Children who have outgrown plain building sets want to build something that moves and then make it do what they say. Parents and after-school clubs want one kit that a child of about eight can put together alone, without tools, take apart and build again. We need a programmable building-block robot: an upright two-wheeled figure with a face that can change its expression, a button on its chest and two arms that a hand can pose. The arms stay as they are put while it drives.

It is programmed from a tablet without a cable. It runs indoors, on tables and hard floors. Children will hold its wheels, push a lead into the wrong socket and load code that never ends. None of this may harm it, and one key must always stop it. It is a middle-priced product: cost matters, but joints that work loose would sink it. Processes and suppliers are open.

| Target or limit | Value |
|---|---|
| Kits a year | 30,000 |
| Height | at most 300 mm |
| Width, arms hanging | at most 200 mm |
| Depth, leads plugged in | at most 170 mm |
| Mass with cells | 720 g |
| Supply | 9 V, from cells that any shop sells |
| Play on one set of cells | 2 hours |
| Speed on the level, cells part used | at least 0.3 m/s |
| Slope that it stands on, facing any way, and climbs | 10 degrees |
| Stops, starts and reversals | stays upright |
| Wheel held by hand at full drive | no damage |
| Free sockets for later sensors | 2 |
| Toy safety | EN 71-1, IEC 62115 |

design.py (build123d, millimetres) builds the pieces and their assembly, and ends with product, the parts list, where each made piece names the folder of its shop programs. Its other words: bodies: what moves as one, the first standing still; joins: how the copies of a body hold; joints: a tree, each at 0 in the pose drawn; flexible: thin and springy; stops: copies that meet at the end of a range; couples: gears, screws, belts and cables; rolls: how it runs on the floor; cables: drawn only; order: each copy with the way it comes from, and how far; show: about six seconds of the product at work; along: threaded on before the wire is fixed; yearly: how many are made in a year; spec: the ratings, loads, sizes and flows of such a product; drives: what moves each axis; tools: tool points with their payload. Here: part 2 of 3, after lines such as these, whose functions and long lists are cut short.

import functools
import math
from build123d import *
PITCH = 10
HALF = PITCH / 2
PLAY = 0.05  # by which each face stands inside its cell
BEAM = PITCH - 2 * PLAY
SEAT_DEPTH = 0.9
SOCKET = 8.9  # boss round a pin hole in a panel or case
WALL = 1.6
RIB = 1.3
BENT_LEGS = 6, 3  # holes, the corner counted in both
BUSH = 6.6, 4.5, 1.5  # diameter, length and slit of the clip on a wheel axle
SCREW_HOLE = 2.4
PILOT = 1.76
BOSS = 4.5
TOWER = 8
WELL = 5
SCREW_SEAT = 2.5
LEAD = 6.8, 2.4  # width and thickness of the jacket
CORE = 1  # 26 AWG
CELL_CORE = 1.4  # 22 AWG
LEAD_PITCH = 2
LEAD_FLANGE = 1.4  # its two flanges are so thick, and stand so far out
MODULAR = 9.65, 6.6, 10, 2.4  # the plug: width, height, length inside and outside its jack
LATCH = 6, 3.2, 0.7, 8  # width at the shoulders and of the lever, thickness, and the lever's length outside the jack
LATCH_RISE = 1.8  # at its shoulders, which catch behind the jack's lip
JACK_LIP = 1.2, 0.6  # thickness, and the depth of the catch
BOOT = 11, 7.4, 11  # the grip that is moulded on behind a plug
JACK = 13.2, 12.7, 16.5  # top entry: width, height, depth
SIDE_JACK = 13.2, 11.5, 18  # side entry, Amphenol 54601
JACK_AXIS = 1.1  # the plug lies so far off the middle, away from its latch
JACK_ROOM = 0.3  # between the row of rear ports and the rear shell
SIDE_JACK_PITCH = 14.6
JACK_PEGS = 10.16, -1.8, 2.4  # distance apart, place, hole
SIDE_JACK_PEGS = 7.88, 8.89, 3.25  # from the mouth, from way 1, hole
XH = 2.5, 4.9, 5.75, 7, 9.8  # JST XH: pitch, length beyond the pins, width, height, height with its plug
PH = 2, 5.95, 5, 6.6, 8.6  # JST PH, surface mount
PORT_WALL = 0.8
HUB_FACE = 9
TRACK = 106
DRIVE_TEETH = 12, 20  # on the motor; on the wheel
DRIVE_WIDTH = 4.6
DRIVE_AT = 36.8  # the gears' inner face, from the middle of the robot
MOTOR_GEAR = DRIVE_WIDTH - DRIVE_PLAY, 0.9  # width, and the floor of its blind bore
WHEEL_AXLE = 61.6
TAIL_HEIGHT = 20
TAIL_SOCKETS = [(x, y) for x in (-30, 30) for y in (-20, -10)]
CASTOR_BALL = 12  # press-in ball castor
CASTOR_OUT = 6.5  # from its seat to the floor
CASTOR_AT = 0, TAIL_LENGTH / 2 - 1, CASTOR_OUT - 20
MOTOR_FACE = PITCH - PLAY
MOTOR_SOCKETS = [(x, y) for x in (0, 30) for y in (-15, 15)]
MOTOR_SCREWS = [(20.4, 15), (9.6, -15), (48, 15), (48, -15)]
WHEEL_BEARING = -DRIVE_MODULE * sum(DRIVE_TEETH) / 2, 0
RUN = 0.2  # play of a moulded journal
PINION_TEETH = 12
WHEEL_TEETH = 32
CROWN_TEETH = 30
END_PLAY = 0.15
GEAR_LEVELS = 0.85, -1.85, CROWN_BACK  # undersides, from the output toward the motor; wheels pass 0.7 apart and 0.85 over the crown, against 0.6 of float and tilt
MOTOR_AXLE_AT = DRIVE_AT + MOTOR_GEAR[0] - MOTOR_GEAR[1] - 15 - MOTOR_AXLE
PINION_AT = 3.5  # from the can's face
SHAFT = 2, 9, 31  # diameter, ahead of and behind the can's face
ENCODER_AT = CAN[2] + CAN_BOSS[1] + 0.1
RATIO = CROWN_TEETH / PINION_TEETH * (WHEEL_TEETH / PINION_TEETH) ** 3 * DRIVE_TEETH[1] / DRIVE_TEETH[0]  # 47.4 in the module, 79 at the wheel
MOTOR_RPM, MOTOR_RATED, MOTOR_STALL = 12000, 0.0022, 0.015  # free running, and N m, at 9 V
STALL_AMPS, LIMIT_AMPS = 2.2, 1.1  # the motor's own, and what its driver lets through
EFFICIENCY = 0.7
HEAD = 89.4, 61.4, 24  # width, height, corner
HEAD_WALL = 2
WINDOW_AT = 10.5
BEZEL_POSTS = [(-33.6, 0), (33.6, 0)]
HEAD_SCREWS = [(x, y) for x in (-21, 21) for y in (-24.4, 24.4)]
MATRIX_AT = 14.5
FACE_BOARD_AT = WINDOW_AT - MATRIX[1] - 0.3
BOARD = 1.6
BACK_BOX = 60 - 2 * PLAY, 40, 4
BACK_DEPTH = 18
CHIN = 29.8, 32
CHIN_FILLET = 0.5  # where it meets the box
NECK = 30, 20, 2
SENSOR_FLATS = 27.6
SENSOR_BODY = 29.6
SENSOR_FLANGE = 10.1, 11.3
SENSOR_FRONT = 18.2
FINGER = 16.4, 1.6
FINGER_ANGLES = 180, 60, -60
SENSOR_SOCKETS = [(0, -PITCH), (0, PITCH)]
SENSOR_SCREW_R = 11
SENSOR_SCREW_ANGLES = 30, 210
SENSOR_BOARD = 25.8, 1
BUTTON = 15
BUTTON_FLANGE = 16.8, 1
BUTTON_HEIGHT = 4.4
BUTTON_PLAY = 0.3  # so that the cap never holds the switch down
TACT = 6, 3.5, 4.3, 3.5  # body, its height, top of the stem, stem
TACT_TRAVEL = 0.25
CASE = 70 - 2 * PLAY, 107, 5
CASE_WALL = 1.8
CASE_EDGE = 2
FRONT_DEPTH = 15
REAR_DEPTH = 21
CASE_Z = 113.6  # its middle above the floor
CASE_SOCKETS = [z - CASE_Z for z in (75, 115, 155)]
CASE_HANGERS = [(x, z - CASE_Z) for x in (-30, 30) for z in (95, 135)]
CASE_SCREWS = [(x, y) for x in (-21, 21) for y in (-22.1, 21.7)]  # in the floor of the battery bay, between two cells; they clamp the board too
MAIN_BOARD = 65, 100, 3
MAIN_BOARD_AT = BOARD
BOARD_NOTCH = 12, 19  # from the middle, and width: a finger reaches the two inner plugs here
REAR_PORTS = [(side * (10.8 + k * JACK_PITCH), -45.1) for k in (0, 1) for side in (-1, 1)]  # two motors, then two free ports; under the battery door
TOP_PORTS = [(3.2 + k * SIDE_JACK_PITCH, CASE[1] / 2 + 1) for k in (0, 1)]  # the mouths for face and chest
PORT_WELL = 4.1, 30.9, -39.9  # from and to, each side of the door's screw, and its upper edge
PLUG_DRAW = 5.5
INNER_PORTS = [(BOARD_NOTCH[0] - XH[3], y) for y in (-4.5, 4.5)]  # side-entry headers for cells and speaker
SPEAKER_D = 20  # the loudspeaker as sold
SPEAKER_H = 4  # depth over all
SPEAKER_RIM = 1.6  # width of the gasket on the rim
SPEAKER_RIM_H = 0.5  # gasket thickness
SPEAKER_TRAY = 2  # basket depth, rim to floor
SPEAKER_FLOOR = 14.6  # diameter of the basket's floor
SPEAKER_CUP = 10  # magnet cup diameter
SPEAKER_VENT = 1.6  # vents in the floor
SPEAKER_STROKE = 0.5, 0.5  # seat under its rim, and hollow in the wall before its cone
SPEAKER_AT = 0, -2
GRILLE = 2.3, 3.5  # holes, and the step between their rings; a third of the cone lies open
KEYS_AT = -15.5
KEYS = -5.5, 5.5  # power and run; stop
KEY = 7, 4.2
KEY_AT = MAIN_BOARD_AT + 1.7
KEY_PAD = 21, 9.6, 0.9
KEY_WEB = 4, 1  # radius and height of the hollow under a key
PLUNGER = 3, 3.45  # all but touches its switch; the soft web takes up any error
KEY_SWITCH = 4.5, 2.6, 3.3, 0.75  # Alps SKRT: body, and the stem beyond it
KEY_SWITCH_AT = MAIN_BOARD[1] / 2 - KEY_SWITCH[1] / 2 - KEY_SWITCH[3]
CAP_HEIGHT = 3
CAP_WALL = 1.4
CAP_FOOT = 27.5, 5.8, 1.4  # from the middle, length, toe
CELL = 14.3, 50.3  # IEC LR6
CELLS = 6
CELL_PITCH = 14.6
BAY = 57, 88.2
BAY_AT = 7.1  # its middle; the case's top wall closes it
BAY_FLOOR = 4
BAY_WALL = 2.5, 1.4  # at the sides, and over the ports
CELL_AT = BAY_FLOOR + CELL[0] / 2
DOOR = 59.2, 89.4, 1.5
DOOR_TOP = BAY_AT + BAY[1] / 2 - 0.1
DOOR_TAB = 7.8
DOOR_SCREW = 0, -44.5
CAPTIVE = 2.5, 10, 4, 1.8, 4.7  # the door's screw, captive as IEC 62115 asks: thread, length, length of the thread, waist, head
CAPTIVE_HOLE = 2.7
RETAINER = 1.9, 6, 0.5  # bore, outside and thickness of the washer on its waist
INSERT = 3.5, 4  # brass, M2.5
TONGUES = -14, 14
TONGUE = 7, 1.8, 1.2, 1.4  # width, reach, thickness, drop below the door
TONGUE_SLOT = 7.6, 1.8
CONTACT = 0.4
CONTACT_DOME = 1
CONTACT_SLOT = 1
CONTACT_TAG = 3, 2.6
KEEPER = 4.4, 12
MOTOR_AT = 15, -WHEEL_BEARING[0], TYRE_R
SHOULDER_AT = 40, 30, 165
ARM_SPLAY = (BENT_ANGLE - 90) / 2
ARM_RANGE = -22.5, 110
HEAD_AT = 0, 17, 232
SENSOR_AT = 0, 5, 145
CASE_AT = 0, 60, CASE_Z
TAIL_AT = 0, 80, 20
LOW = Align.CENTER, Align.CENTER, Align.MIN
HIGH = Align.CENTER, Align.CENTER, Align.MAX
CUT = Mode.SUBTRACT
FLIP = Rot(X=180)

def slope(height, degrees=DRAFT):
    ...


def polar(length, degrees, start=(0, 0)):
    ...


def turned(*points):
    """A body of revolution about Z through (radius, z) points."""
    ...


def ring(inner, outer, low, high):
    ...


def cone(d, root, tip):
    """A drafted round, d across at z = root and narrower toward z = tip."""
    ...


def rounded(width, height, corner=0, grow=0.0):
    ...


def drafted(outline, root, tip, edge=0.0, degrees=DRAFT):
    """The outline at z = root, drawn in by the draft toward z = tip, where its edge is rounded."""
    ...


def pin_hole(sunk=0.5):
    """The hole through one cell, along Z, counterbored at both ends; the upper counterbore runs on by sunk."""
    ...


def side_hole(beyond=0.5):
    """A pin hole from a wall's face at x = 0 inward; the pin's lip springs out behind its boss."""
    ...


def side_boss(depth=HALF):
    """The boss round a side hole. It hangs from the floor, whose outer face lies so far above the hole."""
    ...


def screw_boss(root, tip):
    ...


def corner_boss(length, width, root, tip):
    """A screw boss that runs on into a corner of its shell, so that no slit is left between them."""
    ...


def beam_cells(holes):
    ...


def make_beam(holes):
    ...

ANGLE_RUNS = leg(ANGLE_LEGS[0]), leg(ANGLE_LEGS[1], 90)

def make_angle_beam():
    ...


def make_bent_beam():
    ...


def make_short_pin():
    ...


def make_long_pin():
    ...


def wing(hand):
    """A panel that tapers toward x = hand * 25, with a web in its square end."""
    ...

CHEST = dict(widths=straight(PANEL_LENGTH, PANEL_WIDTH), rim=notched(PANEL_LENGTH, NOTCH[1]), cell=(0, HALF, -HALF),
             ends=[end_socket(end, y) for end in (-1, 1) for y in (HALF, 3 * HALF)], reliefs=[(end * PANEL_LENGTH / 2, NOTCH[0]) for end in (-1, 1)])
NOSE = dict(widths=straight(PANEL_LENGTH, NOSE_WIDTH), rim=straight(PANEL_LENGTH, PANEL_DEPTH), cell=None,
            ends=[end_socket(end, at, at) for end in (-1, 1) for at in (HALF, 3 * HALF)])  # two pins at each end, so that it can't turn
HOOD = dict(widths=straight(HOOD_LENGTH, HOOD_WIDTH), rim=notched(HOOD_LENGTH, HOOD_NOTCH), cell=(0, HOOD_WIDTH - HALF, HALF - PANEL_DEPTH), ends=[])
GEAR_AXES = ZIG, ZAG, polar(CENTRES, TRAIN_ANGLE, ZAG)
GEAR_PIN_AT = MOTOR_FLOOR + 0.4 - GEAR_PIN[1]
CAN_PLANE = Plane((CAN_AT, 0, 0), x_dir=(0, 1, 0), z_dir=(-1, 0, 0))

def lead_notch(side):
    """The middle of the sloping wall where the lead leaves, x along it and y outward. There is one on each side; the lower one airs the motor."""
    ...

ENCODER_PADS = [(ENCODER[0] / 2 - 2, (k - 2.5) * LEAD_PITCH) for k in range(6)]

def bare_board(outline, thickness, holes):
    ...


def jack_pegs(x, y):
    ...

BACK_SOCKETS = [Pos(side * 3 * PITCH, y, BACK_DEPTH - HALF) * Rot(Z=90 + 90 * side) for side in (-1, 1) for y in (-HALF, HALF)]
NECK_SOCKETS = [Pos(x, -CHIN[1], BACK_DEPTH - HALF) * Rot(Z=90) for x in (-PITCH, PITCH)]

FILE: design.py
def back_form(inset=0.0):
    with BuildSketch() as outline:
        add(rounded(*BACK_BOX, -inset))
        with Locations((0, -CHIN[1] / 2)):
            add(rounded(CHIN[0], CHIN[1] - 2 * PLAY, 2, -inset))
        fillet(outline.vertices().sort_by_distance((0, -BACK_BOX[1] / 2, 0))[:2], CHIN_FILLET + inset)
    return drafted(outline.sketch, -2 * WALL if inset else 0, BACK_DEPTH - inset)


def make_head_back():
    """The rear shell, z to the back: a plate inside the white rim and a box that takes the pins of ears and neck."""
    with BuildPart() as back:
        add(drafted(rounded(*HEAD, -HEAD_WALL - 0.15), 0, -WALL))
        add(back_form())
        add(back_form(WALL), mode=CUT)
        with Locations(*BACK_SOCKETS, *NECK_SOCKETS):
            add(side_boss())
            add(side_hole(), mode=CUT)
        with Locations(*HEAD_SCREWS):
            Hole(SCREW_HOLE / 2)
        with Locations(*BEZEL_POSTS):
            Hole(WELL / 2)  # for the heads of the face board's screws
        Box(JACK[0] + 1, JACK[1] + 3, 3 * BACK_DEPTH, mode=CUT)  # before the face board's port
    return back.part


def neck_form(inset=0.0):
    return drafted(rounded(*NECK, -inset), -BEAM / 2 - bool(inset), BEAM / 2 - inset)


def make_neck():
    with BuildPart() as neck:
        add(neck_form())
        add(neck_form(WALL), mode=CUT)
        with GridLocations(2 * PITCH, 0, 2, 1):
            add(cone(SOCKET, HALF - WALL / 2, -BEAM / 2))
            add(pin_hole(), mode=CUT)
    return neck.part


# ---- Chest sensor ----
SENSOR_SCREWS = [polar(SENSOR_SCREW_R, angle) for angle in SENSOR_SCREW_ANGLES]
SENSOR_BOARD_AT = SENSOR_FLANGE[1] - SENSOR_BOARD[1]
SENSOR_SEAT = SENSOR_BOARD_AT - 1.1
BUTTON_AT = SENSOR_FLANGE[1] + TACT[2]


def hexagon(inset=0.0):
    with BuildSketch() as outline:
        RegularPolygon(SENSOR_FLATS / 2 - inset, 6, major_radius=False, rotation=30)
        fillet(outline.vertices(), max(2 - inset, 0.5))
    return outline.sketch


def make_sensor_cap():
    seam, inner = SENSOR_FLANGE[1], SENSOR_FRONT - WALL
    with BuildPart() as bosses:
        with PolarLocations(SENSOR_SCREW_R + BOSS / 2, 2, SENSOR_SCREW_ANGLES[0]):
            add(corner_boss(2 * BOSS, BOSS, inner + 0.2, seam))
        extrude(hexagon(WALL / 2), SENSOR_FRONT, mode=Mode.INTERSECT)
    with BuildPart() as cap:
        add(drafted(hexagon(), seam, SENSOR_FRONT, 0.6))
        add(drafted(hexagon(WALL), seam, inner), mode=CUT)
        add(bosses.part)
        with Locations(*SENSOR_SCREWS):
            add(cone(PILOT, seam, inner + 0.4), mode=CUT)
        Hole(BUTTON / 2 + RUN, 2 * SENSOR_FRONT)
    return cap.part


def make_sensor_back():
    """The orange back, whose three fingers clasp the white cap."""
    low, seam = SENSOR_FLANGE
    finger = SENSOR_FLATS / 2 + 0.1 + FINGER[1] / 2
    with BuildPart() as back:
        add(cone(SENSOR_BODY, low, 0))
        extrude(Pos(Z=low) * hexagon(), seam - low)
        with Locations(*[Rot(Z=angle) for angle in FINGER_ANGLES]):
            add(Pos(finger, 0) * drafted(rounded(FINGER[1], FINGER[0]), low, SENSOR_FRONT + 0.3, 0.5))
            add(Pos(finger - FINGER[1], 0) * drafted(rounded(2 * FINGER[1], FINGER[0] - 2), low, seam))
        add(cone(SENSOR_BOARD[0] + 0.3, seam, WALL), mode=CUT)
        with Locations(*SENSOR_SOCKETS):
            add(cone(SOCKET, WALL / 2, BEAM))
            add(Pos(Z=HALF) * pin_hole(), mode=CUT)
        with Locations(*SENSOR_SCREWS):
            add(cone(WELL + 2.3, WALL / 2, SENSOR_BOARD_AT))
            add(cone(WELL, 0, SENSOR_SEAT), mode=CUT)
            Hole(SCREW_HOLE / 2, 2 * SENSOR_FRONT)
        Box(*[size + 0.8 for size in port_size(4, PH)], 3 * WALL, mode=CUT)  # the lead is plugged in through here
    return back.part


def make_button():
    flange, thick = BUTTON_FLANGE
    skirt = BUTTON_HEIGHT - 1.4
    with BuildPart() as button:
        with BuildSketch(Plane.XZ):
            with BuildLine():
                RadiusArc((BUTTON / 2 - 1.4, skirt + 0.4), (1, BUTTON_HEIGHT), -20)
                Polyline((1, BUTTON_HEIGHT), (0, BUTTON_HEIGHT), (0, 0), (TACT[3] / 2 - 0.2, 0), (TACT[3] / 2 - 0.1, skirt - 0.2), (BUTTON / 2 - 1.5, skirt - 1), (BUTTON / 2 - 1.4, -BUTTON_PLAY),
                         (flange / 2, -BUTTON_PLAY), (flange / 2, thick - BUTTON_PLAY), (BUTTON / 2, thick - BUTTON_PLAY), (BUTTON / 2 - 0.05, skirt + 0.4), (BUTTON / 2 - 1.4, skirt + 0.4))
            make_face()
        revolve(axis=Axis.Z)
    return button.part


def sensor_outline():
    with BuildSketch() as outline:
        Circle(SENSOR_BOARD[0] / 2)
        with PolarLocations(SENSOR_SCREW_R + 2, 2, SENSOR_SCREW_ANGLES[0]):
            SlotCenterToCenter(4, SCREW_HOLE, mode=CUT)
    return outline.sketch


def make_sensor_board():
    return bare_board(sensor_outline(), SENSOR_BOARD[1], [])


def make_switch_body():
    with BuildPart() as body:
        Box(TACT[0], TACT[0], TACT[1], align=LOW)
        with GridLocations(7.4, 4.5, 2, 2):
            Box(1.6, 0.7, 0.3, align=LOW)
        add(ring(0, TACT[3] + 0.1, TACT[1] - 1 - TACT_TRAVEL, TACT[1]), mode=CUT)
    return body.part


def make_switch_stem():
    return ring(0, TACT[3], TACT[1] - 1, TACT[2])


# ---- Controller ----
SIDE_SOCKETS = [Pos(side * (CASE[0] / 2 + PLAY), y, FRONT_DEPTH - HALF) * Rot(Z=90 + 90 * side) for side in (-1, 1) for y in CASE_SOCKETS]
MAIN_HOLES = [(x, y, BOSS + 0.3) for x, y in CASE_SCREWS]
MAIN_PEGS = [peg for at in REAR_PORTS for peg in jack_pegs(*at)]
MAIN_PEGS += [(x + side * JACK_PEGS[0] / 2, y - SIDE_JACK_PEGS[0], SIDE_JACK_PEGS[2]) for x, y in TOP_PORTS for side in (-1, 1)]
TOP_NOTCH = (TOP_PORTS[0][0] + TOP_PORTS[1][0]) / 2, SIDE_JACK_PITCH + SIDE_JACK[0] + 0.6  # middle and width
CELL_ROWS = [BAY_AT + (k - (CELLS - 1) / 2) * CELL_PITCH for k in range(CELLS)]
SPEAKER_SEAT = FRONT_DEPTH - CASE_WALL - SPEAKER_STROKE[0]
CELL_PLUS = BAY[0] / 2 - CONTACT - CONTACT_DOME
TAGS = [(CONTACT / 2 - BAY[0] / 2, CELL_ROWS[k]) for k in (0, -1)]
LEDGE = REAR_DEPTH - DOOR[2]
INSERT_AT = REAR_DEPTH - CAPTIVE[1] + CAPTIVE[2]
RETAINER_AT = LEDGE - RETAINER[2] - RUN
TONGUE_AT = LEDGE - TONGUE[3] + 0.1  # the roof of its slot


def case_form(depth, inset=0.0):
    return drafted(rounded(*CASE, -inset), -bool(inset), depth - inset, max(CASE_EDGE - inset, 0.5))


def port_size(ways, series):
    return (ways - 1) * series[0] + series[1], series[2]


def top_notches():
    """In the front shell's top wall: for the two ports, the keys' plungers and the cap's feet."""
    floor = FRONT_DEPTH - CASE_WALL
    notches = [(TOP_NOTCH[0], TOP_NOTCH[1] + slope(2 * floor), floor)]
    notches += [(KEYS_AT + x, PLUNGER[0] + 1, KEY_AT + PLUNGER[0] / 2 + 0.4) for x in KEYS]
    notches += [(side * CAP_FOOT[0], CAP_WALL + 0.3, CAP_FOOT[1] + 0.1) for side in (-1, 1)]
    return [Pos(x, CASE[1] / 2) * drafted(rounded(width, 3 * CASE_WALL), 0, depth) for x, width, depth in notches]


def make_controller_front():
    floor = FRONT_DEPTH - CASE_WALL
    with BuildPart() as front:
        add(case_form(FRONT_DEPTH))
        add(case_form(FRONT_DEPTH, CASE_WALL), mode=CUT)
        with Locations(*SIDE_SOCKETS):
            add(side_boss())
            add(side_hole(), mode=CUT)
        with Locations(*CASE_HANGERS):
            add(cone(SOCKET, floor + 0.2, FRONT_DEPTH - PITCH + SEAT_DEPTH))
            add(Pos(Z=FRONT_DEPTH) * Rot(Y=90) * side_hole(), mode=CUT)
        with Locations(*CASE_SCREWS):
            add(screw_boss(floor + 0.2, WALL - BAY_FLOOR))
            add(drafted(rounded(RIB, TOWER), floor + 0.2, MAIN_BOARD_AT))  # the board lies on these gussets
            add(cone(PILOT, WALL - BAY_FLOOR, HALF), mode=CUT)
            add(cone(SCREW_HOLE, FRONT_DEPTH, HALF + WALL), mode=CUT)  # cored from the face
        with Locations(*[(x, CASE_WALL + 1 - CASE[1] / 2) for x, _ in REAR_PORTS]):
            add(drafted(rounded(RIB, HALF - 1), floor + 0.2, MAIN_BOARD_AT))  # they back the board where a plug is pushed in
        add(top_notches(), mode=CUT)
        with Locations(SPEAKER_AT):
            add(ring(0, SPEAKER_D + 2.6, SPEAKER_SEAT - 1, floor + 0.2))
            add(ring(0, SPEAKER_D + 0.4, SPEAKER_SEAT - 1, SPEAKER_SEAT), mode=CUT)
            add(ring(0, SPEAKER_D - 2 * SPEAKER_RIM, SPEAKER_SEAT, floor + SPEAKER_STROKE[1]), mode=CUT)
            for k, count in enumerate((1, 6, 12)):
                with PolarLocations(k * GRILLE[1], count):
                    Hole(GRILLE[0] / 2, 2 * FRONT_DEPTH)
    return front.part


def keeper():
    """A T-rib on the bay's wall at +x; the edges of two contacts slide down behind it."""
    with BuildSketch() as section:
        with Locations((-CONTACT_SLOT - RIB / 2, 0)):
            Rectangle(RIB, KEEPER[0])
        Rectangle(2 * CONTACT_SLOT + RIB, RIB)
    return Pos(BAY[0] / 2, 0) * drafted(section.sketch, BAY_FLOOR - 0.2, BAY_FLOOR + KEEPER[1], degrees=0.55)


def port_wells(grow=0.0):
    """The two pockets that the rear ports lie in; they are open downward, for the thumb on a plug's latch."""
    near, far, top = PORT_WELL
    return [Pos(side * (near + far) / 2, top - PITCH) * drafted(rounded(far - near, 2 * PITCH, 1, grow), REAR_DEPTH, JACK[2] + 0.1) for side in (-1, 1)]


def make_controller_rear():
    inner, bottom, (side_wall, end_wall) = REAR_DEPTH - CASE_WALL, BAY_AT - BAY[1] / 2, BAY_WALL
    outermost, row = REAR_PORTS[-1]
    with BuildPart() as inside:
        with Locations((0, BAY_AT)):
            add(drafted(rounded(BAY[0] + 2 * side_wall, BAY[1] + 2 * end_wall), inner + 0.2, BAY_FLOOR - WALL))
        with Locations((0, bottom - PITCH, JACK[2] + 0.1)):
            Box(CASE[0], 2 * PITCH, REAR_DEPTH, align=LOW)  # the frame that takes a pull on the ports
        with Locations(DOOR_SCREW):
            add(cone(DOOR_TAB, inner, INSERT_AT - INSERT[1] - 1 - WALL))
        with Locations(*CASE_SCREWS):
            add(cone(TOWER, BAY_FLOOR - WALL / 2, 0))
        add(case_form(REAR_DEPTH, CASE_WALL / 2), mode=Mode.INTERSECT)
    with BuildPart() as keepers:
        for turn, gaps in ((0, (0, 2, 4, 6)), (180, (0, 1, 3, 5, 6))):
            with Locations(*[Pos(0, (gap - CELLS / 2) * CELL_PITCH) * Rot(Z=turn) for gap in gaps]):
                add(keeper())
        Box(CASE[0], BAY[1] + 1, 2 * REAR_DEPTH, mode=Mode.INTERSECT)
    with BuildPart() as rear:
        add(case_form(REAR_DEPTH))
        add(case_form(REAR_DEPTH, CASE_WALL), mode=CUT)
        with Locations((0, row)):
            add(drafted(rounded(2 * outermost + JACK[0], JACK[1], 0.2, JACK_ROOM + slope(JACK[2])), 0, JACK[2] + 0.1), mode=CUT)
        add(inside.part)
        with Locations((0, BAY_AT)):
            add(drafted(rounded(*BAY, 0, slope(REAR_DEPTH - BAY_FLOOR)), REAR_DEPTH, BAY_FLOOR), mode=CUT)
            add(keepers.part)
            with GridLocations(0, CELL_PITCH, 1, CELLS - 1):
                add(drafted(rounded(CELL[1] - 16, RIB), BAY_FLOOR, BAY_FLOOR + 3))
        extrude(Pos(Z=LEDGE) * door_outline(0.2), DOOR[2], mode=CUT)
        add(port_wells(), mode=CUT)
        with Locations(*CASE_SCREWS):
            add(ring(0, BOSS + 0.2, 0, BAY_FLOOR - WALL), mode=CUT)
            add(ring(0, SCREW_HOLE, 0, BAY_FLOOR), mode=CUT)
        with Locations(DOOR_SCREW):
            add(ring(0, RETAINER[1] + 0.3, RETAINER_AT, LEDGE), mode=CUT)
            add(cone(INSERT[0] + 0.6, LEDGE, INSERT_AT), mode=CUT)
            add(ring(0, INSERT[0], INSERT_AT - INSERT[1] - 1, INSERT_AT), mode=CUT)
        with Locations(*[(x, CASE[1] / 2, TONGUE_AT) for x in TONGUES]):
            Box(TONGUE_SLOT[0], 3 * CASE_WALL, TONGUE_SLOT[1], align=HIGH, mode=CUT)
        with Locations(*[(x + 0.3, y, BAY_FLOOR) for x, y in TAGS]):
            Box(CONTACT_SLOT, CONTACT_TAG[0] + 0.4, 2 * WALL, align=HIGH, mode=CUT)
    return rear.part


def door_outline(grow=0.0):
    with BuildSketch() as outline:
        with Locations((0, DOOR_TOP - DOOR[1] / 2)):
            add(rounded(*DOOR[:2], 1, grow))
        with Locations((DOOR_SCREW[0], DOOR_SCREW[1] + 2)):
            add(rounded(DOOR_TAB, DOOR_TAB + 5, 2, 2 * grow))
    return outline.sketch


def make_battery_door():
    width, reach, thick, drop = TONGUE
    with BuildPart() as door:
        extrude(door_outline(), DOOR[2])
        with Locations(*[(x, DOOR_TOP) for x in TONGUES]):
            with Locations((0, 0, -drop)):
                Box(width, 2 * reach, thick, align=HIGH)
            with Locations((0, -reach / 2)):
                Box(width, reach, drop, align=HIGH)
        with Locations((0, BAY_AT)), GridLocations((BAY[0] - RIB - 0.2) / 3, 0, 4, 1):
            Box(RIB, BAY[1] - 10, LEDGE - BAY_FLOOR - CELL_PITCH, align=HIGH)  # keep cells and contacts down
        with Locations((*DOOR_SCREW, DOOR[2])):
            CounterSinkHole(CAPTIVE_HOLE / 2, CAPTIVE[4] / 2, counter_sink_angle=90)
    return door.part


def contact(poles):
    """A plated contact plate, z toward the cells: a dome for each "+" and a conical spring for each "-". A single one has a solder tag.

    A spring is 9 long when free and presses with about 4 N; it is drawn as a plain cone at its fitted length."""
    length = len(poles) * CELL_PITCH - RIB - 0.1
    spring = BAY[0] / 2 + CELL_PLUS - CELL[1]
    with BuildPart() as plate:
        Box(length, CELL[0], CONTACT, align=LOW)
        with GridLocations(length - 1, 0, 2, 1):
            Box(1, CELL[0], CONTACT_SLOT, align=LOW)  # barbed edges
        for k, pole in enumerate(poles):
            with Locations(((k - (len(poles) - 1) / 2) * CELL_PITCH, 0, CONTACT)):
                add(turned((0, 0), (3, 0), (2, CONTACT_DOME), (0, CONTACT_DOME)) if pole == "+" else
                    turned((3.9, 0), (4.4, 0), (2.5, spring - CONTACT), (2, spring - CONTACT)))
        if len(poles) == 1:
            with Locations((0, -(CELL[0] + CONTACT_TAG[1]) / 2)):
                Box(*CONTACT_TAG, CONTACT, align=LOW)
    return plate.part


def make_cell():
    radius, shoulder = CELL[0] / 2, CELL[1] - 1.2
    return turned((0, 0), (radius - 0.4, 0), (radius, 0.5), (radius, shoulder - 0.5), (radius - 0.4, shoulder), (2.55, shoulder), (2.55, CELL[1]), (0, CELL[1]))


CAP_MIDDLE = (REAR_DEPTH - FRONT_DEPTH) / 2
CAP_FEET = [(side * CAP_FOOT[0], -CAP_FOOT[1] / 2 - 0.05) for side in (-1, 1)]


def cap_form(inset=0.0):
    return Pos(0, CAP_MIDDLE) * drafted(rounded(CASE[0], FRONT_DEPTH + REAR_DEPTH - 0.2, 2, -inset), -bool(inset), CAP_HEIGHT - inset, 1 - inset)


def make_controller_cap():
    """The orange top. Its two feet hook under the front shell's wall; y = 0 is the seam."""
    _, length, toe = CAP_FOOT
    under = -CASE_WALL - 0.15
    with BuildPart() as cap:
        add(cap_form())
        add(cap_form(CAP_WALL), mode=CUT)
        for x, y in CAP_FEET:
            with Locations((x, y)):
                add(drafted(rounded(CAP_WALL, length), CAP_HEIGHT - 1, under - 1.1))
            with Locations((x + math.copysign(toe / 2 + 0.3, x), y, under)):
                Box(toe + 0.8, length - 0.4, 1.1, align=HIGH)
            with Locations((x + math.copysign(toe / 2 + CAP_WALL / 2 + 0.1, x), y, CAP_HEIGHT)):
                Box(toe + 0.2, length, 2 * CAP_WALL + 0.2, mode=CUT)  # the core of the toe passes here
        with Locations(*[(KEYS_AT + x, -KEY_AT) for x in KEYS]):
            Hole(KEY[0] / 2 + RUN)
        with Locations((TOP_NOTCH[0], RUN - MAIN_BOARD_AT - PITCH)):
            Box(TOP_NOTCH[1], 2 * PITCH, 3 * CAP_HEIGHT, mode=CUT)  # it slides on round the two top ports
    return cap.part


def make_key_pad():
    """Two keys, each raised on a conical web that folds."""
    radius, lift = KEY_WEB
    key, thick = KEY[0] / 2, KEY_PAD[2]
    with BuildPart() as pad:
        extrude(rounded(*KEY_PAD[:2], 2), thick)
        with Locations(*[(x, 0) for x in KEYS]):
            add(turned((0, thick), (radius + 0.6, thick), (key, lift + 0.5), (key - 0.05, KEY[1]), (0, KEY[1])))
            add(turned((0, 0), (radius, 0), (key - 0.6, lift), (0, lift)), mode=CUT)
            add(cone(PLUNGER[0], lift, -PLUNGER[1]))
        fillet(pad.edges().group_by(Axis.Z)[-1], 1)
    return pad.part


def make_key_switch():
    """Stem and body in one; its 0.2 of travel is left out."""
    length, depth, height, stem = KEY_SWITCH
    with BuildPart() as switch:
        Box(length, depth, height, align=LOW)
        with Locations((0, depth / 2, KEY_AT - MAIN_BOARD_AT)):
            Box(2, 2 * stem, 1.2)
    return switch.part


def main_outline():
    start, width = BOARD_NOTCH
    with BuildSketch() as outline:
        add(rounded(*MAIN_BOARD))
        with Locations((start + MAIN_BOARD[0] / 2, 0)):
            RectangleRounded(MAIN_BOARD[0], width, 1, mode=CUT)
    return outline.sketch


def make_main_board():
    return bare_board(main_outline(), BOARD, MAIN_HOLES + MAIN_PEGS)


def make_speaker_basket():
    a, b, g = SPEAKER_D / 2 - SPEAKER_RIM - 0.8, SPEAKER_FLOOR / 2, -SPEAKER_RIM_H
    with BuildPart() as basket:
        with BuildSketch(Plane.XZ):  # 0.5 mm sheet, pressed to a tray with a flat rim
            with BuildLine():
                Polyline((0, -SPEAKER_TRAY), (b, -SPEAKER_TRAY), (a, g), (SPEAKER_D / 2, g), (SPEAKER_D / 2, g - 0.5), (a + 0.5, g - 0.5), (b + 0.4, -SPEAKER_TRAY - 0.5), (0, -SPEAKER_TRAY - 0.5), close=True)
            make_face()
        revolve(axis=Axis.Z)
        with PolarLocations((SPEAKER_CUP + SPEAKER_FLOOR) / 4, 6):
            Cylinder(SPEAKER_VENT / 2, 100, mode=Mode.SUBTRACT)
        with Locations((0, 0, -SPEAKER_H)):
            Cylinder(SPEAKER_CUP / 2, SPEAKER_H - SPEAKER_TRAY, align=(Align.CENTER, Align.CENTER, Align.MIN))  # the magnet in its cup
        fillet(basket.edges().group_by(Axis.Z)[0], 0.5)
    return basket.part


def make_speaker_cone():
    a, g, c = SPEAKER_D / 2 - SPEAKER_RIM, -SPEAKER_RIM_H, SPEAKER_CUP * 0.36
    roll, low = 0.07 * SPEAKER_D, -SPEAKER_TRAY + 0.6
    with BuildPart() as cone:
        with BuildSketch(Plane.XZ):  # rim, roll, cone and dome: one curve drawn twice, 0.25 mm apart
            with BuildLine():
                for up in (0, 0.25):
                    Line((a - 0.02, g + up), (a - 0.8, g + up))
                    ThreePointArc((a - 0.8, g + up), (a - 0.8 - roll / 2, g + up + 0.1 * roll), (a - 0.8 - roll, g + up))
                    Line((a - 0.8 - roll, g + up), (c, low + up))
                    ThreePointArc((c, low + up), (c / 2, low + up + 0.19 * c), (0, low + up + 0.25 * c))
                Line((a - 0.02, g), (a - 0.02, g + 0.25))
                Line((0, low + 0.25 * c), (0, low + 0.25 * c + 0.25))
            make_face()
        revolve(axis=Axis.Z)
    return cone.part


def make_speaker_gasket():
    with BuildPart() as gasket:
        Cylinder(SPEAKER_D / 2, SPEAKER_RIM_H, align=(Align.CENTER, Align.CENTER, Align.MAX))
        Cylinder(SPEAKER_D / 2 - SPEAKER_RIM, SPEAKER_RIM_H, align=(Align.CENTER, Align.CENTER, Align.MAX), mode=Mode.SUBTRACT)
    return gasket.part


def make_speaker_terminals():
    wide = (SPEAKER_FLOOR - SPEAKER_CUP) / 2 - 0.6
    with BuildPart() as terminals:
        with Locations((0, -(SPEAKER_FLOOR + SPEAKER_CUP) / 4, -SPEAKER_TRAY - 0.5)):
            Box(SPEAKER_CUP * 0.38, wide, 0.6, align=(Align.CENTER, Align.CENTER, Align.MAX))
        with Locations((-SPEAKER_CUP * 0.1, -(SPEAKER_FLOOR + SPEAKER_CUP) / 4, -SPEAKER_TRAY - 1.1), (SPEAKER_CUP * 0.1, -(SPEAKER_FLOOR + SPEAKER_CUP) / 4, -SPEAKER_TRAY - 1.1)):
            Cylinder(min(wide, SPEAKER_CUP * 0.2) * 0.4, 0.2, align=(Align.CENTER, Align.CENTER, Align.MAX))  # solder
    return terminals.part


def port(ways, series):
    """A shrouded JST header with a key slot and a window for the plug's catch."""
    (length, width), height = port_size(ways, series), series[3]
    with BuildPart() as header:
        Box(length, width, height, align=LOW)
        with Locations((0, 0, 2)):
            Box(length - 2 * PORT_WALL, width - 2 * PORT_WALL, height, align=LOW, mode=CUT)
        with Locations((0, -width / 2, 2)):
            Box(1.4, width, height, align=LOW, mode=CUT)
        with Locations((0, width / 2, 3.4)):
            Box(3.4, width, 1.6, align=LOW, mode=CUT)
    return header.part


def plug(ways, series):
    length, width = [size - 2 * PORT_WALL - 0.1 for size in port_size(ways, series)]
    shroud, height = series[3:]
    with BuildPart() as housing:
        with Locations((0, 0, 2)):
            Box(length, width, height - 2, align=LOW)
        with Locations((0, 0, height)):
            Box(length + 1.2, width + 0.8, 1, align=HIGH)
        with Locations((0, -width / 2, 2)):
            Box(1.2, 1.4, shroud - 2, align=LOW)  # key
        with BuildSketch(Plane.YZ):
            Polygon((width / 2, 3.6), (width / 2 + 0.4, 4.7), (width / 2 + 0.4, 4.95), (width / 2, 4.95), align=None)
        extrude(amount=1.5, both=True)  # catch
    return housing.part


def make_sensor_plug():
    """The chest lead's small end, with a grip moulded over its crimps and jacket."""
    with BuildPart() as housing:
        add(plug(4, PH))
        add(drafted(rounded(*port_size(4, PH), 1.5), PH[4], PH[4] + BOOT[2], 0.5, 3))
    return housing.part


def jack(size):
    """A modular jack. Its mouth lies on z = 0 and faces +Z; the plug's latch lies toward -Y."""
    (width, height, depth, _), (shoulders, lever, _, _), (lip, catch) = MODULAR, LATCH, JACK_LIP
    under = Align.CENTER, Align.MAX, Align.MAX
    with BuildPart() as body:
        Box(*size, align=HIGH)
        with Locations((0, JACK_AXIS)):
            Box(width + RUN, height + RUN, depth, align=HIGH, mode=CUT)
            Box(shoulders + RUN, height / 2 + LATCH_RISE - catch, depth, align=under, mode=CUT)
            Box(lever + 0.8, height / 2 + LATCH_RISE + catch, depth, align=under, mode=CUT)
            with Locations((0, 0, -lip)):
                Box(shoulders + RUN, height / 2 + LATCH_RISE + RUN, depth - lip, align=under, mode=CUT)
    return body.part


def make_port():
    with BuildPart() as body:
        add(jack(JACK))
        with Locations(*[(x, y, -JACK[2]) for x, y, _ in jack_pegs(0, 0)]):
            Cylinder(JACK_PEGS[2] / 2 - 0.05, BOARD - 0.1, align=HIGH)
    return body.part


def make_top_port():
    with BuildPart() as body:
        add(jack(SIDE_JACK))
        with Locations(Pos(0, -SIDE_JACK[1] / 2, -SIDE_JACK_PEGS[0]) * Rot(X=90)), GridLocations(JACK_PEGS[0], 0, 2, 1):
            Cylinder(SIDE_JACK_PEGS[2] / 2 - 0.05, 2 * BOARD, align=LOW)
    return body.part


def make_plug():
    """A modular plug as it sits in its jack, with its latch and its boot."""
    (width, height, inside, outside), (shoulders, lever, thick, reach) = MODULAR, LATCH
    root, shoulder = 0.5 - inside, -JACK_LIP[0] - 0.1
    with BuildPart() as body:
        with Locations((0, 0, -inside)):
            Box(width, height, inside + outside, align=LOW)
        add(drafted(rounded(*BOOT[:2], 2.4), outside, outside + BOOT[2], 0.8, 6))
        for across, end in ((shoulders, shoulder), (lever, reach)):
            rise = LATCH_RISE * (end - root) / (shoulder - root)
            with BuildSketch(Plane.YZ):
                Polygon((-height / 2, root), (thick - height / 2, root), (thick - height / 2 - rise, end), (-height / 2 - rise, end), align=None)
            extrude(amount=across / 2, both=True)
    return body.part


# ---- The figure, in the order in which it is built ----
X, Y, Z = Vector(1, 0, 0), Vector(0, 1, 0), Vector(0, 0, 1)
SIDES = {-1: "right", 1: "left"}  # the robot's own
PLACES, BODIES, OWNER, PINS, JOINS, ORDER = {}, {"frame": []}, {}, [], [], []
JOINTS, COUPLES, DRIVES, STOPS, CABLES, TYRES, HANDS, PLUGGING = [], [], [], [], [], [], [], []


def frame(at, x_dir, z_dir):
    return Location(Plane(at, x_dir=x_dir, z_dir=z_dir))


MAIN_TOP = frame(CASE_AT, X, -Y) * Pos(Z=MAIN_BOARD_AT)
REAR_MOUTHS = [MAIN_TOP * Pos(x, y, -BOARD - JACK[2]) * Rot(Y=180) for x, y in REAR_PORTS]
TOP_MOUTHS = [MAIN_TOP * frame((x, y, SIDE_JACK[1] / 2), -X, Y) for x, y in TOP_PORTS]
INNER_SEATS = [MAIN_TOP * frame((x, y, XH[2] / 2), Y, X) for x, y in INNER_PORTS]
FACE_PORT = frame(HEAD_AT, X, -Y) * Pos(Z=FACE_BOARD_AT) * FLIP * Pos(Z=BOARD + JACK[2])
SENSOR_PORT = frame(SENSOR_AT, X, -Y) * Pos(Z=SENSOR_BOARD_AT) * FLIP


def grid(point):
    return tuple(round(v) for v in point)


def copy(piece, place, body="frame", cells=()):
    """One more copy of a piece; cells are its pin holes, in its own coordinates."""
    PLACES.setdefault(piece, []).append(place)
    name = f"{piece}-{len(PLACES[piece])}"
    BODIES.setdefault(body, []).append(name)
    OWNER.update({grid((place * cell).position): name for cell in cells})
    return name


def beam(colour, holes, middle, along, cored):
    return copy(f"{colour} beam {holes}", frame(middle, along, cored), cells=beam_cells(holes))


def pins(piece, way, *collars):
    """Pins with their collars at these points; each points that way with its longer end."""
    reach = (-1, 1) if "short" in piece else (-1, 1, 3)
    names = [copy(piece, frame(at, Y if way.X else X, way)) for at in collars]
    PINS.extend((name, [grid(Vector(at) + way * HALF * k) for k in reach]) for name, at in zip(names, collars))
    return names


def panel_at(piece, form, place):
    cells = [end * Pos(HALF, 0) for end in form["ends"]] + ([Pos(form["cell"])] if form["cell"] else [])
    return copy(piece, place, cells=cells)


def screws(place, spots):
    return [copy("Screw", place * Pos(x, y)) for x, y in spots]


def put(names, way=None, travel=25):
    step = {"put": [names] if isinstance(names, str) else names}
    return step | {"from": list(way), "travel": travel} if way else step


def led(name, *moves):
    """A step whose piece goes round a corner; the moves lead from its place outward."""
    return {"put": [name], "path": [list(move) for move in moves]}


def plugged(socket, mouth):
    """A lead's modular plug in the port whose mouth lies there."""
    name = copy("Plug 6", mouth * Pos(0, JACK_AXIS))
    join("snap", socket, name)
    return put(name, mouth.z_axis.direction, 12)


def group(name, *steps):
    ORDER.append({"group": name, "steps": list(steps)})
    return "@" + name


def join(how, one, *others):
    JOINS.extend([one, other, how] for other in others)


def hinge(name, at, axis, **more):
    JOINTS.append({"name": name, "type": "hinge", "on": "frame", "moves": name, "at": list(at), "axis": list(axis)} | more)


def cable(d, finish, *points):
    CABLES.append({"d": d, "finish": finish, "through": [["frame", list(at), list(way)] for at, way in points]})


def meshed(turn, bearing, teeth, driven):
    """The angle of a gear that lies on that bearing from one that stands at turn."""
    return bearing + 180 + (bearing - turn) * teeth / driven + 180 / driven


def motor_place(side):
    return frame((side * MOTOR_AT[0], *MOTOR_AT[1:]), Y, side * X)


def motor_module(side):
    """Case, four gear stages, motor and encoder. Each gear follows the one nearer the wheel."""
    word, place, out = SIDES[side], motor_place(side), side * X
    case = copy("Motor case", place, cells=[Pos(x, y, -HALF) for x, y in MOTOR_SOCKETS])
    lid = copy("Motor lid", place, cells=[Pos(x, y, HALF) for x, y in MOTOR_SOCKETS])
    shafts = [copy("Gear pin", place * Pos(x, y, GEAR_PIN_AT)) for x, y in GEAR_AXES]
    join("press", case, *shafts)
    gears, joint, turn, axis = [copy("Output gear", place, f"{word} output")], f"{word} output", 0, (0, 0)
    hinge(joint, place.position, X)
    for k, (piece, at, level) in enumerate(zip(("Compound gear", "Compound gear", "Crown gear"), GEAR_AXES, (*GEAR_LEVELS[:2], 0))):
        turn = meshed(turn, math.degrees(math.atan2(at[1] - axis[1], at[0] - axis[0])), WHEEL_TEETH, PINION_TEETH)
        body, seat = f"{word} gear {k + 1}", place * Pos(*at, level)
        gears.append(copy(piece, seat * Rot(Z=turn), body))
        hinge(body, seat.position, X)
        COUPLES.append({"follows": body, "drive": joint, "ratio": -WHEEL_TEETH / PINION_TEETH, "between": [gears[-1], gears[-2]]})
        joint, axis = body, at
    body, nose = f"{word} rotor", place * Location(CAN_PLANE)
    spin = Rot(Z=90 - (turn - 180 / CROWN_TEETH) * CROWN_TEETH / PINION_TEETH)
    can, rotor = copy("Motor", nose), copy("Motor rotor", nose, body)
    pinion = copy("Pinion", nose * Pos(Z=PINION_AT) * spin, body)
    board = copy("Encoder board", nose * Pos(Z=-ENCODER_AT) * FLIP * Rot(Z=90 - 90 * side))
    magnet = copy("Encoder magnet", nose * Pos(Z=-SHAFT[2]), body)
    join("press", rotor, pinion, magnet)  # the pinion sits on a knurl that is drawn smooth
    collar = copy("Lead collar", place * lead_notch(side))
    join("solder", can, board)
    hinge(body, nose.position, Y)
    COUPLES.append({"follows": body, "drive": joint, "ratio": side * CROWN_TEETH / PINION_TEETH, "between": [pinion, gears[-1]]})
    DRIVES.append({"joint": f"{word} wheel", "by": [can, rotor], "rated": round(RATIO * EFFICIENCY * MOTOR_RATED, 2),
                   "peak": round(RATIO * EFFICIENCY * MOTOR_STALL * LIMIT_AMPS / STALL_AMPS, 2), "speed": round(MOTOR_RPM / RATIO * 6), "brake": False})
    motor = group(f"{word} motor", put([can, rotor]), put(pinion, -Y), put(board, Y), put(magnet, Y))
    return group(f"{word} motor module", put(case), put(shafts, out), *[put(gear, out) for gear in reversed(gears)], put(motor, out),
                 put(collar, out), put(lid, out), put(screws(place * Pos(Z=SCREW_SEAT), MOTOR_SCREWS), out))


def base_side(side):
    """An angle beam, the rail under it, and the pins for nose, motor and torso."""
    x = 3 * PITCH * side
    cells = [cell for run in ANGLE_RUNS for cell in run]
    return group(f"{SIDES[side]} base side", put(copy("Angle beam", frame((x, -10, 55), Y, -X), cells=cells)),
                 put(pins("Green short pin", Z, (x, 30, 50)), -Z), put(beam("White", 7, (x, 40, 45), Y, X), -Z),
                 put(pins("Green short pin", X, *[(25 * side, y, z) for y, z in ((-10, 35), (20, 45), (50, 45))]), -side * X),
                 put(pins("Grey short pin", X, (25 * side, -10, 25), (25 * side, -10, 45), (25 * side, 0, 55)), -side * X),
                 put(pins("Long pin", -Z, (x, 10, 60)), Z, 35))

def drive_side(side):
    """Half of the base, built with its inner face open: the motor's gear drives the wheel's axle, which runs in the motor's nose, and a thumb presses the bush on behind it."""
    word, out, place = SIDES[side], side * X, motor_place(side)
    body, output = f"{word} wheel", f"{word} output"
    module, rail = motor_module(side), base_side(side)
    level = DRIVE_AT - MOTOR_AT[0]
    cover = copy("Gear cover", place)
    join("press", OWNER[grid((place * Pos(*MOTOR_SOCKETS[0], HALF)).position)], cover)  # on the lid's bearing
    stub, driver = copy("Motor axle", place * Pos(Z=MOTOR_AXLE_AT), output), copy("Motor gear", place * Pos(Z=level + MOTOR_GEAR[0]) * FLIP, output)
    join("press", stub, driver, BODIES[output][0])
    axis = place * Pos(WHEEL_BEARING) * Rot(Z=meshed(0, 180, *DRIVE_TEETH))
    middle = axis * Pos(Z=TRACK / 2 - MOTOR_AT[0])
    hub, tyre, gear = copy("Hub", middle, body), copy("Tyre", middle, body), copy("Drive gear", axis * Pos(Z=level + DRIVE_WIDTH) * FLIP, body)
    axle = copy("Wheel axle", middle * Pos(Z=HUB_FACE - WHEEL_AXLE), body)
    bush = copy("Bush", axis * Pos(Z=-MOTOR_FACE - END_PLAY - BUSH[1] / 2), body)
    join("press", axle, hub, gear)  # the cross carries the torque; head and bush shut both in
    join("snap", axle, bush)
    join("press", hub, tyre)  # stretched on
    hinge(body, middle.position, X)
    COUPLES.append({"follows": output, "drive": body, "ratio": -DRIVE_TEETH[1] / DRIVE_TEETH[0], "between": [driver, gear]})
    TYRES.append([body, tyre])
    wheel = group(body, put(hub), put(tyre, out), put(axle, out, 80), put(gear, -out, 45))
    return group(f"{word} drive side", put(module), put(rail, out, 40), put(cover, out), put(stub, out, 30), put(driver, out), put(wheel, out, 60), put(bush, -out))


def base():
    drives = {side: drive_side(side) for side in SIDES}
    place = Pos(TAIL_AT)
    tail = copy("Tail", place, cells=[Pos(x, y, TAIL_HEIGHT - HALF) for x, y in TAIL_SOCKETS])
    seat = place * Pos(CASTOR_AT)
    cup, ball = copy("Castor housing", seat), copy("Castor ball", seat, "castor")
    join("press", tail, cup)  # the robot's weight keeps its rim on the socket
    hinge("castor", (seat * Pos(Z=CASTOR_BALL / 2 - CASTOR_OUT)).position, X, type="ball", slack=True)  # captive in its cup, it rolls every way
    TYRES.append(["castor.turn", ball])
    yoke = group("tail", put(tail), put([cup, ball], -Z),
                 put(pins("Green short pin", Z, *[(x, TAIL_AT[1] + y, TAIL_AT[2] + TAIL_HEIGHT) for x, y in TAIL_SOCKETS]), Z))
    spacers = [group(f"{word} spacer", put(beam("White", 5, (0, 40, z), Y, X)), put(pins("Long pin", X, (-5, 20, z), (-5, 50, z)), -X, 35))
               for word, z in (("lower", 15), ("upper", 45))]
    ORDER.extend([
        put(drives[-1]),
        *[put(spacer, X) for spacer in spacers],
        put(panel_at("Blue panel", CHEST, frame((0, -15, 40), -X, -Y)), X, 70),
        put(panel_at("Nose panel", NOSE, frame((0, -15, 40), X, -Y)), X, 70),
        put(drives[1], X, 40),
        put(yoke, -Z, 50)])


def ladder():
    """The torso's core: inner uprights, cross beams, the three breast beams and the shoulder yoke."""
    breast, ends = (-10, 0, 10), (-30, 30)
    return group(
        "ladder",
        put(beam("White", 7, (0, 10, 115), X, Y)),
        put(pins("Grey short pin", Y, *[(x, 5, 115) for x in breast]), -Y),
        put([beam("White", 7, (x, 0, 95), Z, X) for x in (-10, 10)], -Y),
        put(beam("White", 7, (0, 0, 95), Z, Y), -Y),
        put(pins("Grey short pin", Y, *[(x, 5, 65) for x in breast]), Y),
        put(beam("White", 7, (0, 10, 65), X, Y), Y, 30),
        put(pins("Green short pin", Y, *[(x, 15, 115) for x in ends]), Y),
        put([beam("White", 11, (x, 20, 115), Z, X) for x in ends], Y),
        put(pins("Long pin", Y, *[(x, 15, z) for x in ends for z in (135, 155)]), -Y, 35),
        put([beam("White", 7, (0, 10, z), X, Y) for z in (135, 155)], -Y),
        put([beam("White", 5, (x, 30, 155), Z, X) for x in ends], Y),
        put(pins("Green short pin", Y, *[(x, 25, 175) for x in ends]), -Y),
        put(beam("White", 7, (0, 20, 175), X, Y), -Y),
        put(pins("Grey short pin", Z, (-10, 20, 180), (10, 20, 180)), Z),
        put(beam("White", 5, (0, 20, 185), X, Y), Z),
        put(pins("Grey long pin", Y, (-20, 15, 185), (20, 15, 185)), -Y, 35),
        put(beam("Grey", 5, (0, 30, 185), X, Y), Y))


def flank(side):
    """Four uprights side by side, with the pins for ladder and base; inside them a fifth for the controller."""
    x, inner = 4 * PITCH * side, [(20, 75), (20, 125), (20, 145), (30, 145), (40, 45), (40, 55), (40, 105), (40, 145)]
    return group(
        f"{SIDES[side]} flank",
        put(beam("Orange", 11, (x, 30, 115), Z, X)),
        put(pins("Long pin", Y, *[(x, 25, z) for z in (65, 85, 135)]), -Y, 35),
        put(beam("White", 9, (x, 20, 105), Z, X), -Y),
        put(beam("White", 11, (x, 40, 95), Z, X), Y),
        put(pins("Green short pin", Y, (x, 45, 115), (x, 45, 125)), Y),
        put(beam("White", 9, (x, 50, 105), Z, X), Y),
        put(pins("Green short pin", X, *[(35 * side, y, z) for y, z in inner]), -side * X),
        put(beam("White", 7, (x - side * PITCH, 40, 115), Z, X), -side * X),
        put(pins("Green short pin", Y, *[(u, CASE_AT[1] - FRONT_DEPTH, CASE_Z + v) for u, v in CASE_HANGERS if u * side > 0]), Y))


def arm(side):
    """Two bent beams either side of the orange upright, with the forearm between them."""
    body, pivot = f"{SIDES[side]} shoulder", Vector(side * SHOULDER_AT[0], *SHOULDER_AT[1:])
    splay = math.radians(ARM_SPLAY)
    down = Vector(side * math.sin(splay), 0, -math.cos(splay))
    elbow = pivot + Vector(side * math.cos(splay), 0, -math.sin(splay)) * PITCH * (BENT_LEGS[1] - 1)
    front, rear = [copy("Bent beam", frame(elbow + Y * y, down, side * Y), body) for y in (-PITCH, PITCH)]
    forearm = copy("Orange beam 7", frame(elbow + down * 4 * PITCH, down, Y), body)
    links = [copy("Long pin", frame(elbow + down * k * PITCH - Y * HALF, down, Y), body) for k in (1, BENT_LEGS[0] - 1)]
    for link in links:
        join("snap", link, front, forearm, rear)
    shaft = copy("Friction pin", frame(pivot - Y * HALF, X, Y))
    upright = OWNER[grid(pivot)]
    join("press", shaft, upright)  # by its own spring; an arm may as well turn with the pin as on it
    hinge(body, pivot, -side * Y, range=list(ARM_RANGE), holds_by=[shaft, front])
    STOPS.append({"joint": body, "at": ARM_RANGE[0], "between": [forearm, upright]})
    STOPS.append({"joint": body, "at": ARM_RANGE[1], "between": [front, OWNER[0, 20, 175]]})
    HANDS.append({"on": forearm, "at": list(elbow + down * (7 * PITCH + HALF)), "payload_kg": 0})  # no gripper
    pinned = group(f"{SIDES[side]} forearm", put(forearm), put(links, -Y, 35))
    ORDER.extend([put(shaft, -Y, 50), put(front, -Y, 60), put(pinned, Y, 50), put(rear, Y, 50)])


def chest_sensor():
    place = frame(SENSOR_AT, X, -Y)
    back = copy("Sensor back", place, cells=[Pos(x, y, HALF) for x, y in SENSOR_SOCKETS])
    board, top = copy("Sensor board", place * Pos(Z=SENSOR_BOARD_AT)), place * Pos(Z=SENSOR_FLANGE[1])
    switch, stem = copy("Switch", top), copy("Switch stem", top, "switch")
    button, cap = copy("Button", place * Pos(Z=BUTTON_AT), "switch"), copy("Sensor cap", place)
    socket, lead = copy("Port 4", SENSOR_PORT), copy("Plug 4", SENSOR_PORT)
    join("solder", board, switch, socket)
    join("snap", socket, lead)
    JOINTS.append({"name": "button", "type": "slide", "on": "frame", "moves": "switch", "at": list(top.position), "axis": list(Y), "range": [-BUTTON_PLAY, TACT_TRAVEL]})
    STOPS.extend([{"joint": "button", "at": -BUTTON_PLAY, "between": [button, cap]}, {"joint": "button", "at": TACT_TRAVEL, "between": [stem, switch]}])
    fitted = group("sensor board", put(board), put([switch, stem], -Y), put(socket, Y))
    return group("chest sensor", put(back), put(fitted, -Y), put(button, -Y), put(cap, -Y),
                 put(screws(place * Pos(Z=SENSOR_SEAT) * FLIP, [(x, -y) for x, y in SENSOR_SCREWS]), Y), put(lead, Y),
                 put(pins("Grey short pin", Y, *[(x, SENSOR_AT[1], SENSOR_AT[2] + y) for x, y in SENSOR_SOCKETS]), Y))


def breastplate(side):
    """A blue chest panel pinned on top of a white waist panel."""
    word = SIDES[side]
    return group(f"{word} breastplate",
                 put(panel_at("Blue panel", CHEST, frame((15 * side, -5, 135), -side * Z, -Y))),
                 put(pins("Green short pin", Z, (20 * side, 0, 110)), -Z),
                 put(panel_at(f"{word.title()} waist panel", wing(side), frame((15 * side, -5, 85), -side * Z, -Y)), -Z),
                 put(pins("Grey short pin", Y, (20 * side, 5, 135), (40 * side, 15, 95)), Y))


def shoulders():
    right, left = [panel_at(f"{SIDES[side].title()} shoulder panel", wing(side), frame((30 * side, -5, 160), X, -Y)) for side in SIDES]
    link = copy("Long pin", frame((-5, 0, 165), Z, X))
    join("snap", link, right, left)
    return group("shoulder panels", put(right), put(link, X), put(left, X))


def pinned_neck():
    return group("neck", put(copy("Neck", Pos(0, 30, 195), cells=[Pos(x, 0) for x in (-PITCH, PITCH)])),
                 put(pins("Grey long pin", Z, (-10, 30, 190), (10, 30, 190)), -Z, 35))


def head():
    place, behind = frame(HEAD_AT, X, -Y), frame(HEAD_AT, -X, Y)
    shell, bezel = copy("Head shell", place), copy("Bezel", place)
    clips = [copy("Head clip", place * Rot(Z=turn)) for turn in (0, 180)]
    join("glue", shell, *clips)
    seat = place * Pos(Z=FACE_BOARD_AT)
    board, displays = copy("Face board", seat * FLIP), [copy("Dot matrix", seat * Pos(x, 0)) for x in (-MATRIX_AT, MATRIX_AT)]
    socket = copy("Port 6", FACE_PORT)
    join("solder", board, socket, *displays)
    face = group("face board", put(board), put(socket, Y), put(displays, -Y))
    back = copy("Head back", behind, cells=[socket * Pos(HALF, 0) for socket in BACK_SOCKETS + NECK_SOCKETS])
    steps = [put(shell), put(clips, -Y), put(bezel, -Y), put(copy("Window", place * Pos(Z=WINDOW_AT)), Y), put(copy("Mask", seat), Y), put(face, Y),
             put(screws(seat * Pos(Z=-BOARD) * FLIP, BEZEL_POSTS), Y), put(back, Y), put(screws(behind, HEAD_SCREWS), Y)]
    PLUGGING.append(plugged(socket, FACE_PORT))
    levels = HEAD_AT[2] - HALF, HEAD_AT[2] + HALF
    for side in SIDES:
        x = 35 * side
        ear = group(f"{SIDES[side]} ear", put(beam("Blue", 5, (x, 50, levels[0]), Y, Z)), put(pins("Blue short pin", Z, (x, 60, HEAD_AT[2])), Z),
                    put(beam("Blue", 5, (x, 50, levels[1]), Y, Z), Z), put(pins("Grey short pin", X, *[(30 * side, 30, z) for z in levels]), -side * X))
        steps.append(put(ear, side * X))
        for up in (-1, 1):
            steps.append(put(pins("Blue short pin", Z, (x, 40, HEAD_AT[2] + up * PITCH)), up * Z, 35))
            steps.append(put(panel_at("Head panel", HOOD, frame((15 * side, 40, HEAD_AT[2] + 3 * PITCH * up), -side * up * Y, up * Z)), up * Z, 35))
    return group("head", *steps)


def controller():
    place, behind = frame(CASE_AT, X, -Y), frame(CASE_AT, -X, Y)
    front = copy("Controller front", place, cells=[Pos(x, y, FRONT_DEPTH - HALF) for x, y in CASE_HANGERS])
    board = copy("Main board", MAIN_TOP * Pos(Z=-BOARD))
    rear_ports, top_ports = [copy("Port 6", mouth) for mouth in REAR_MOUTHS], [copy("Top port 6", mouth) for mouth in TOP_MOUTHS]
    switches = [copy("Key switch", MAIN_TOP * Pos(KEYS_AT + x, KEY_SWITCH_AT)) for x in KEYS]
    inner_ports, inner_plugs = [[copy(piece, seat) for seat in INNER_SEATS] for piece in ("Port 2", "Plug 2")]
    join("solder", board, *rear_ports, *top_ports, *switches, *inner_ports)
    PLUGGING.extend(map(plugged, rear_ports[:2] + top_ports, REAR_MOUTHS[:2] + TOP_MOUTHS))
    for pair in zip(inner_ports, inner_plugs):
        join("snap", *pair)
    speaker = [copy(f"Speaker {part}", place * Pos(*SPEAKER_AT, SPEAKER_SEAT) * Rot(Z=90)) for part in ("gasket", "basket", "cone", "terminals")]
    join("glue", front, speaker[0])
    lid = Pos(CASE_AT) * Pos(Z=CASE[1] / 2)
    cap = group("controller cap", put(copy("Controller cap", lid)), put(copy("Key pad", lid * Pos(KEYS_AT, -KEY_AT)), -Z))
    rear, contacts = copy("Controller rear", behind), []
    for wall, piece, row in ((1, "Twin contact", 0.5), (1, "Twin contact", 2.5), (1, "Twin contact", 4.5), (-1, "Twin contact", 1.5),
                             (-1, "Twin contact", 3.5), (-1, "Plus contact", 0), (-1, "Minus contact", 5)):
        contacts.append(copy(piece, behind * frame((wall * BAY[0] / 2, CELL_ROWS[0] + row * CELL_PITCH, CELL_AT), Y, -wall * X)))
    cells = [copy("Cell", behind * frame((way * (CELL_PLUS - CELL[1]), y, CELL_AT), Y, way * X)) for y, way in zip(CELL_ROWS, (-1, 1) * 3)]
    door = copy("Battery door", behind * Pos(Z=LEDGE))
    insert, retainer, screw = [copy(piece, behind * Pos(*DOOR_SCREW, z)) for piece, z in (("Door insert", INSERT_AT), ("Door retainer", RETAINER_AT), ("Door screw", REAR_DEPTH))]
    join("press", rear, insert)  # set hot
    join("snap", screw, retainer)  # when the screw is first driven; from then on both stay in the door
    hook = (behind * Pos(0, DOOR_TOP, REAR_DEPTH)).position
    fitted = group("main board", put(board), put(top_ports + switches + inner_ports, -Y), *[put(each, Y) for each in rear_ports])
    return group(
        "controller", put(front), put(speaker, Y), put(fitted, Y), *[led(plug, X * PLUG_DRAW, Y * 20) for plug in inner_plugs], put(cap, Y, 40),
        put(group("battery case", put(rear), put(insert, Y), put(contacts, Y)), Y, 30), put(screws(behind * Pos(Z=BAY_FLOOR), CASE_SCREWS), Y, 30),
        *[put(cell, Y) for cell in cells], put(retainer, Y),
        put(door, Vector(0, 1, -1).normalized(), 30) | {"turn": {"at": list(hook), "axis": list(X), "angle": 32}}, put(screw, Y))


base()
ORDER.append(put(ladder(), Z, 30))
ORDER.extend([put(flank(-1), -X, 40), put(flank(1), X, 40)])
for SIDE in SIDES:
    arm(SIDE)
    ORDER.append(put(breastplate(SIDE), -Y, 40))
ORDER.append(put(chest_sensor(), -Y, 30))
ORDER.append(put(shoulders(), -Y, 40))
ORDER.append(put(pinned_neck(), Z))
ORDER.append(put(head(), Z))
ORDER.append(put(controller(), Y, 40))
ORDER.extend(PLUGGING)
for NAME, HOLES in PINS:
    join("snap", NAME, *[OWNER[cell] for cell in HOLES])


#   battery 9 V, 0.7 A driving and 2.5 A with both motors held: six LR6 cells, plugged into the main board; resettable fuse, reverse diode, and a P-FET
#     that the power key turns on and the controller holds
#   stop key: it pulls the drivers' sleep line, that hold line and the controller's reset low by itself, so drives and rail go off whatever the program does
#   motor rail 8.6 V: DRV8833, limited to 1.1 A a side by its shunts; a six-core lead to each motor and its two Hall sensors; at each motor a PTC
#     that holds 0.5 A and trips at 1 A; a 9 V TVS on the rail takes what the motors give back
#   5 V, 0.6 A from a step-down converter: face board (HT16K33 on I2C) and chest switch, a lead each; Hall sensors; amplifier with its plugged speaker
#   3.3 V, 0.1 A: STM32F103 and Bluetooth module
#   all ports are wired alike, and the leads way for way: 1 and 2 motor (open but at the two motor ports and the motors), 3 ground, 4 +5 V, 5 and 6 signals; a plug in the wrong one does no harm
# It runs 0.5 m/s at most on fresh cells, too slowly for a shorted stop or a start backward to tip it over; the controller ramps a reversal.
def boot(mouth, beyond=0):
    """Where the lead leaves the plug in that port."""
    return (mouth * Pos(0, JACK_AXIS, MODULAR[3] + BOOT[2] + beyond)).position


for K, SIDE in enumerate(SIDES):
    COLLAR_AT = motor_place(SIDE) * lead_notch(SIDE)
    INSIDE, OUTSIDE = [(COLLAR_AT * Pos(0, way * (WALL / 2 + LEAD_FLANGE))).position for way in (-1, 1)]
    UP, END = (OUTSIDE - INSIDE).normalized(), boot(REAR_MOUTHS[K])
    cable(LEAD[1], "white plastic", (INSIDE, UP), (OUTSIDE, UP), (OUTSIDE + (0, 9, 6), Y), (END + (2 * SIDE, 12, -17), Y), (END + (SIDE, 20.5, -8.5), Z),
          (END + Y * 12, -Y), (END, -Y))
    for N, PAD in enumerate(ENCODER_PADS):
        SPOT = (PLACES["Encoder board"][K] * Pos(PAD)).position
        cable(CORE, "white plastic", (SPOT, -Y), (INSIDE + X * (SPOT.X - INSIDE.X) * CORE / LEAD_PITCH, UP))
NAPE, END = boot(FACE_PORT), boot(TOP_MOUTHS[0])
cable(LEAD[1], "white plastic", (NAPE, Y), (NAPE + (0, 20, -14), -Z), (END + (-1, 7, 20), (0, -0.6, -1)), (END, -Z))
BREASTBONE, END = (SENSOR_PORT * Pos(Z=PH[4] + BOOT[2])).position, boot(TOP_MOUTHS[1])
cable(LEAD[1], "white plastic", (BREASTBONE, Y), (BREASTBONE + (3, 12, 0), (0.4, 1, 0)), (END + (-3, -13, -22), Z), (END + (3, -14.5, 0), Z), (END + (2, -7.5, 8), (-0.3, 1, 0)), (END, -Z))
for K, ((TAG_X, TAG_Y), COLOUR) in enumerate(zip(TAGS, ("red", "black"))):
    CELLS_END, SPEAKER_END = [(seat * Pos((0.5 - K) * XH[0], 0, XH[4])).position for seat in INNER_SEATS]
    TAG, ALONG = Vector(-TAG_X, CASE_AT[1] + 1.2, CASE_Z + TAG_Y), Z * (1 - 2 * K)
    cable(CELL_CORE, f"{COLOUR} plastic", (TAG, ALONG), (Vector(TAG.X, TAG.Y, CELLS_END.Z) - ALONG * (4 + 6 * K), ALONG), (CELLS_END + X * 5, -X), (CELLS_END, -X))
    cable(CORE, f"{COLOUR} plastic", ((6.5, CASE_AT[1] - SPEAKER_SEAT + 3.7, CASE_Z + SPEAKER_AT[1] + 1 - 2 * K), X), (SPEAKER_END + (1, -6.4, -3), (1, 0, 0.4)),
          (SPEAKER_END + (5, -3.2, -1), Y), (SPEAKER_END, -X))

if __name__ == "__main__":
    short_pin, long_pin = make_short_pin(), make_long_pin()

    def copies(piece, shape):
        return [place * shape for place in PLACES[piece]]

    assembly = Compound(children=[
        *copies("White beam 5", make_beam(5)),  # White beam 5
        *copies("White beam 7", make_beam(7)),  # White beam 7
        *copies("White beam 9", make_beam(9)),  # White beam 9
        *copies("White beam 11", make_beam(11)),  # White beam 11
        *copies("Orange beam 7", make_beam(7)),  # Orange beam 7
        *copies("Orange beam 11", make_beam(11)),  # Orange beam 11
        *copies("Blue beam 5", make_beam(5)),  # Blue beam 5
        *copies("Grey beam 5", make_beam(5)),  # Grey beam 5
        *copies("Angle beam", make_angle_beam()),  # Angle beam
        *copies("Bent beam", make_bent_beam()),  # Bent beam
        *copies("Green short pin", short_pin),  # Green short pin
        *copies("Grey short pin", short_pin),  # Grey short pin
        *copies("Blue short pin", short_pin),  # Blue short pin
        *copies("Long pin", long_pin),  # Long pin
        *copies("Grey long pin", long_pin),  # Grey long pin
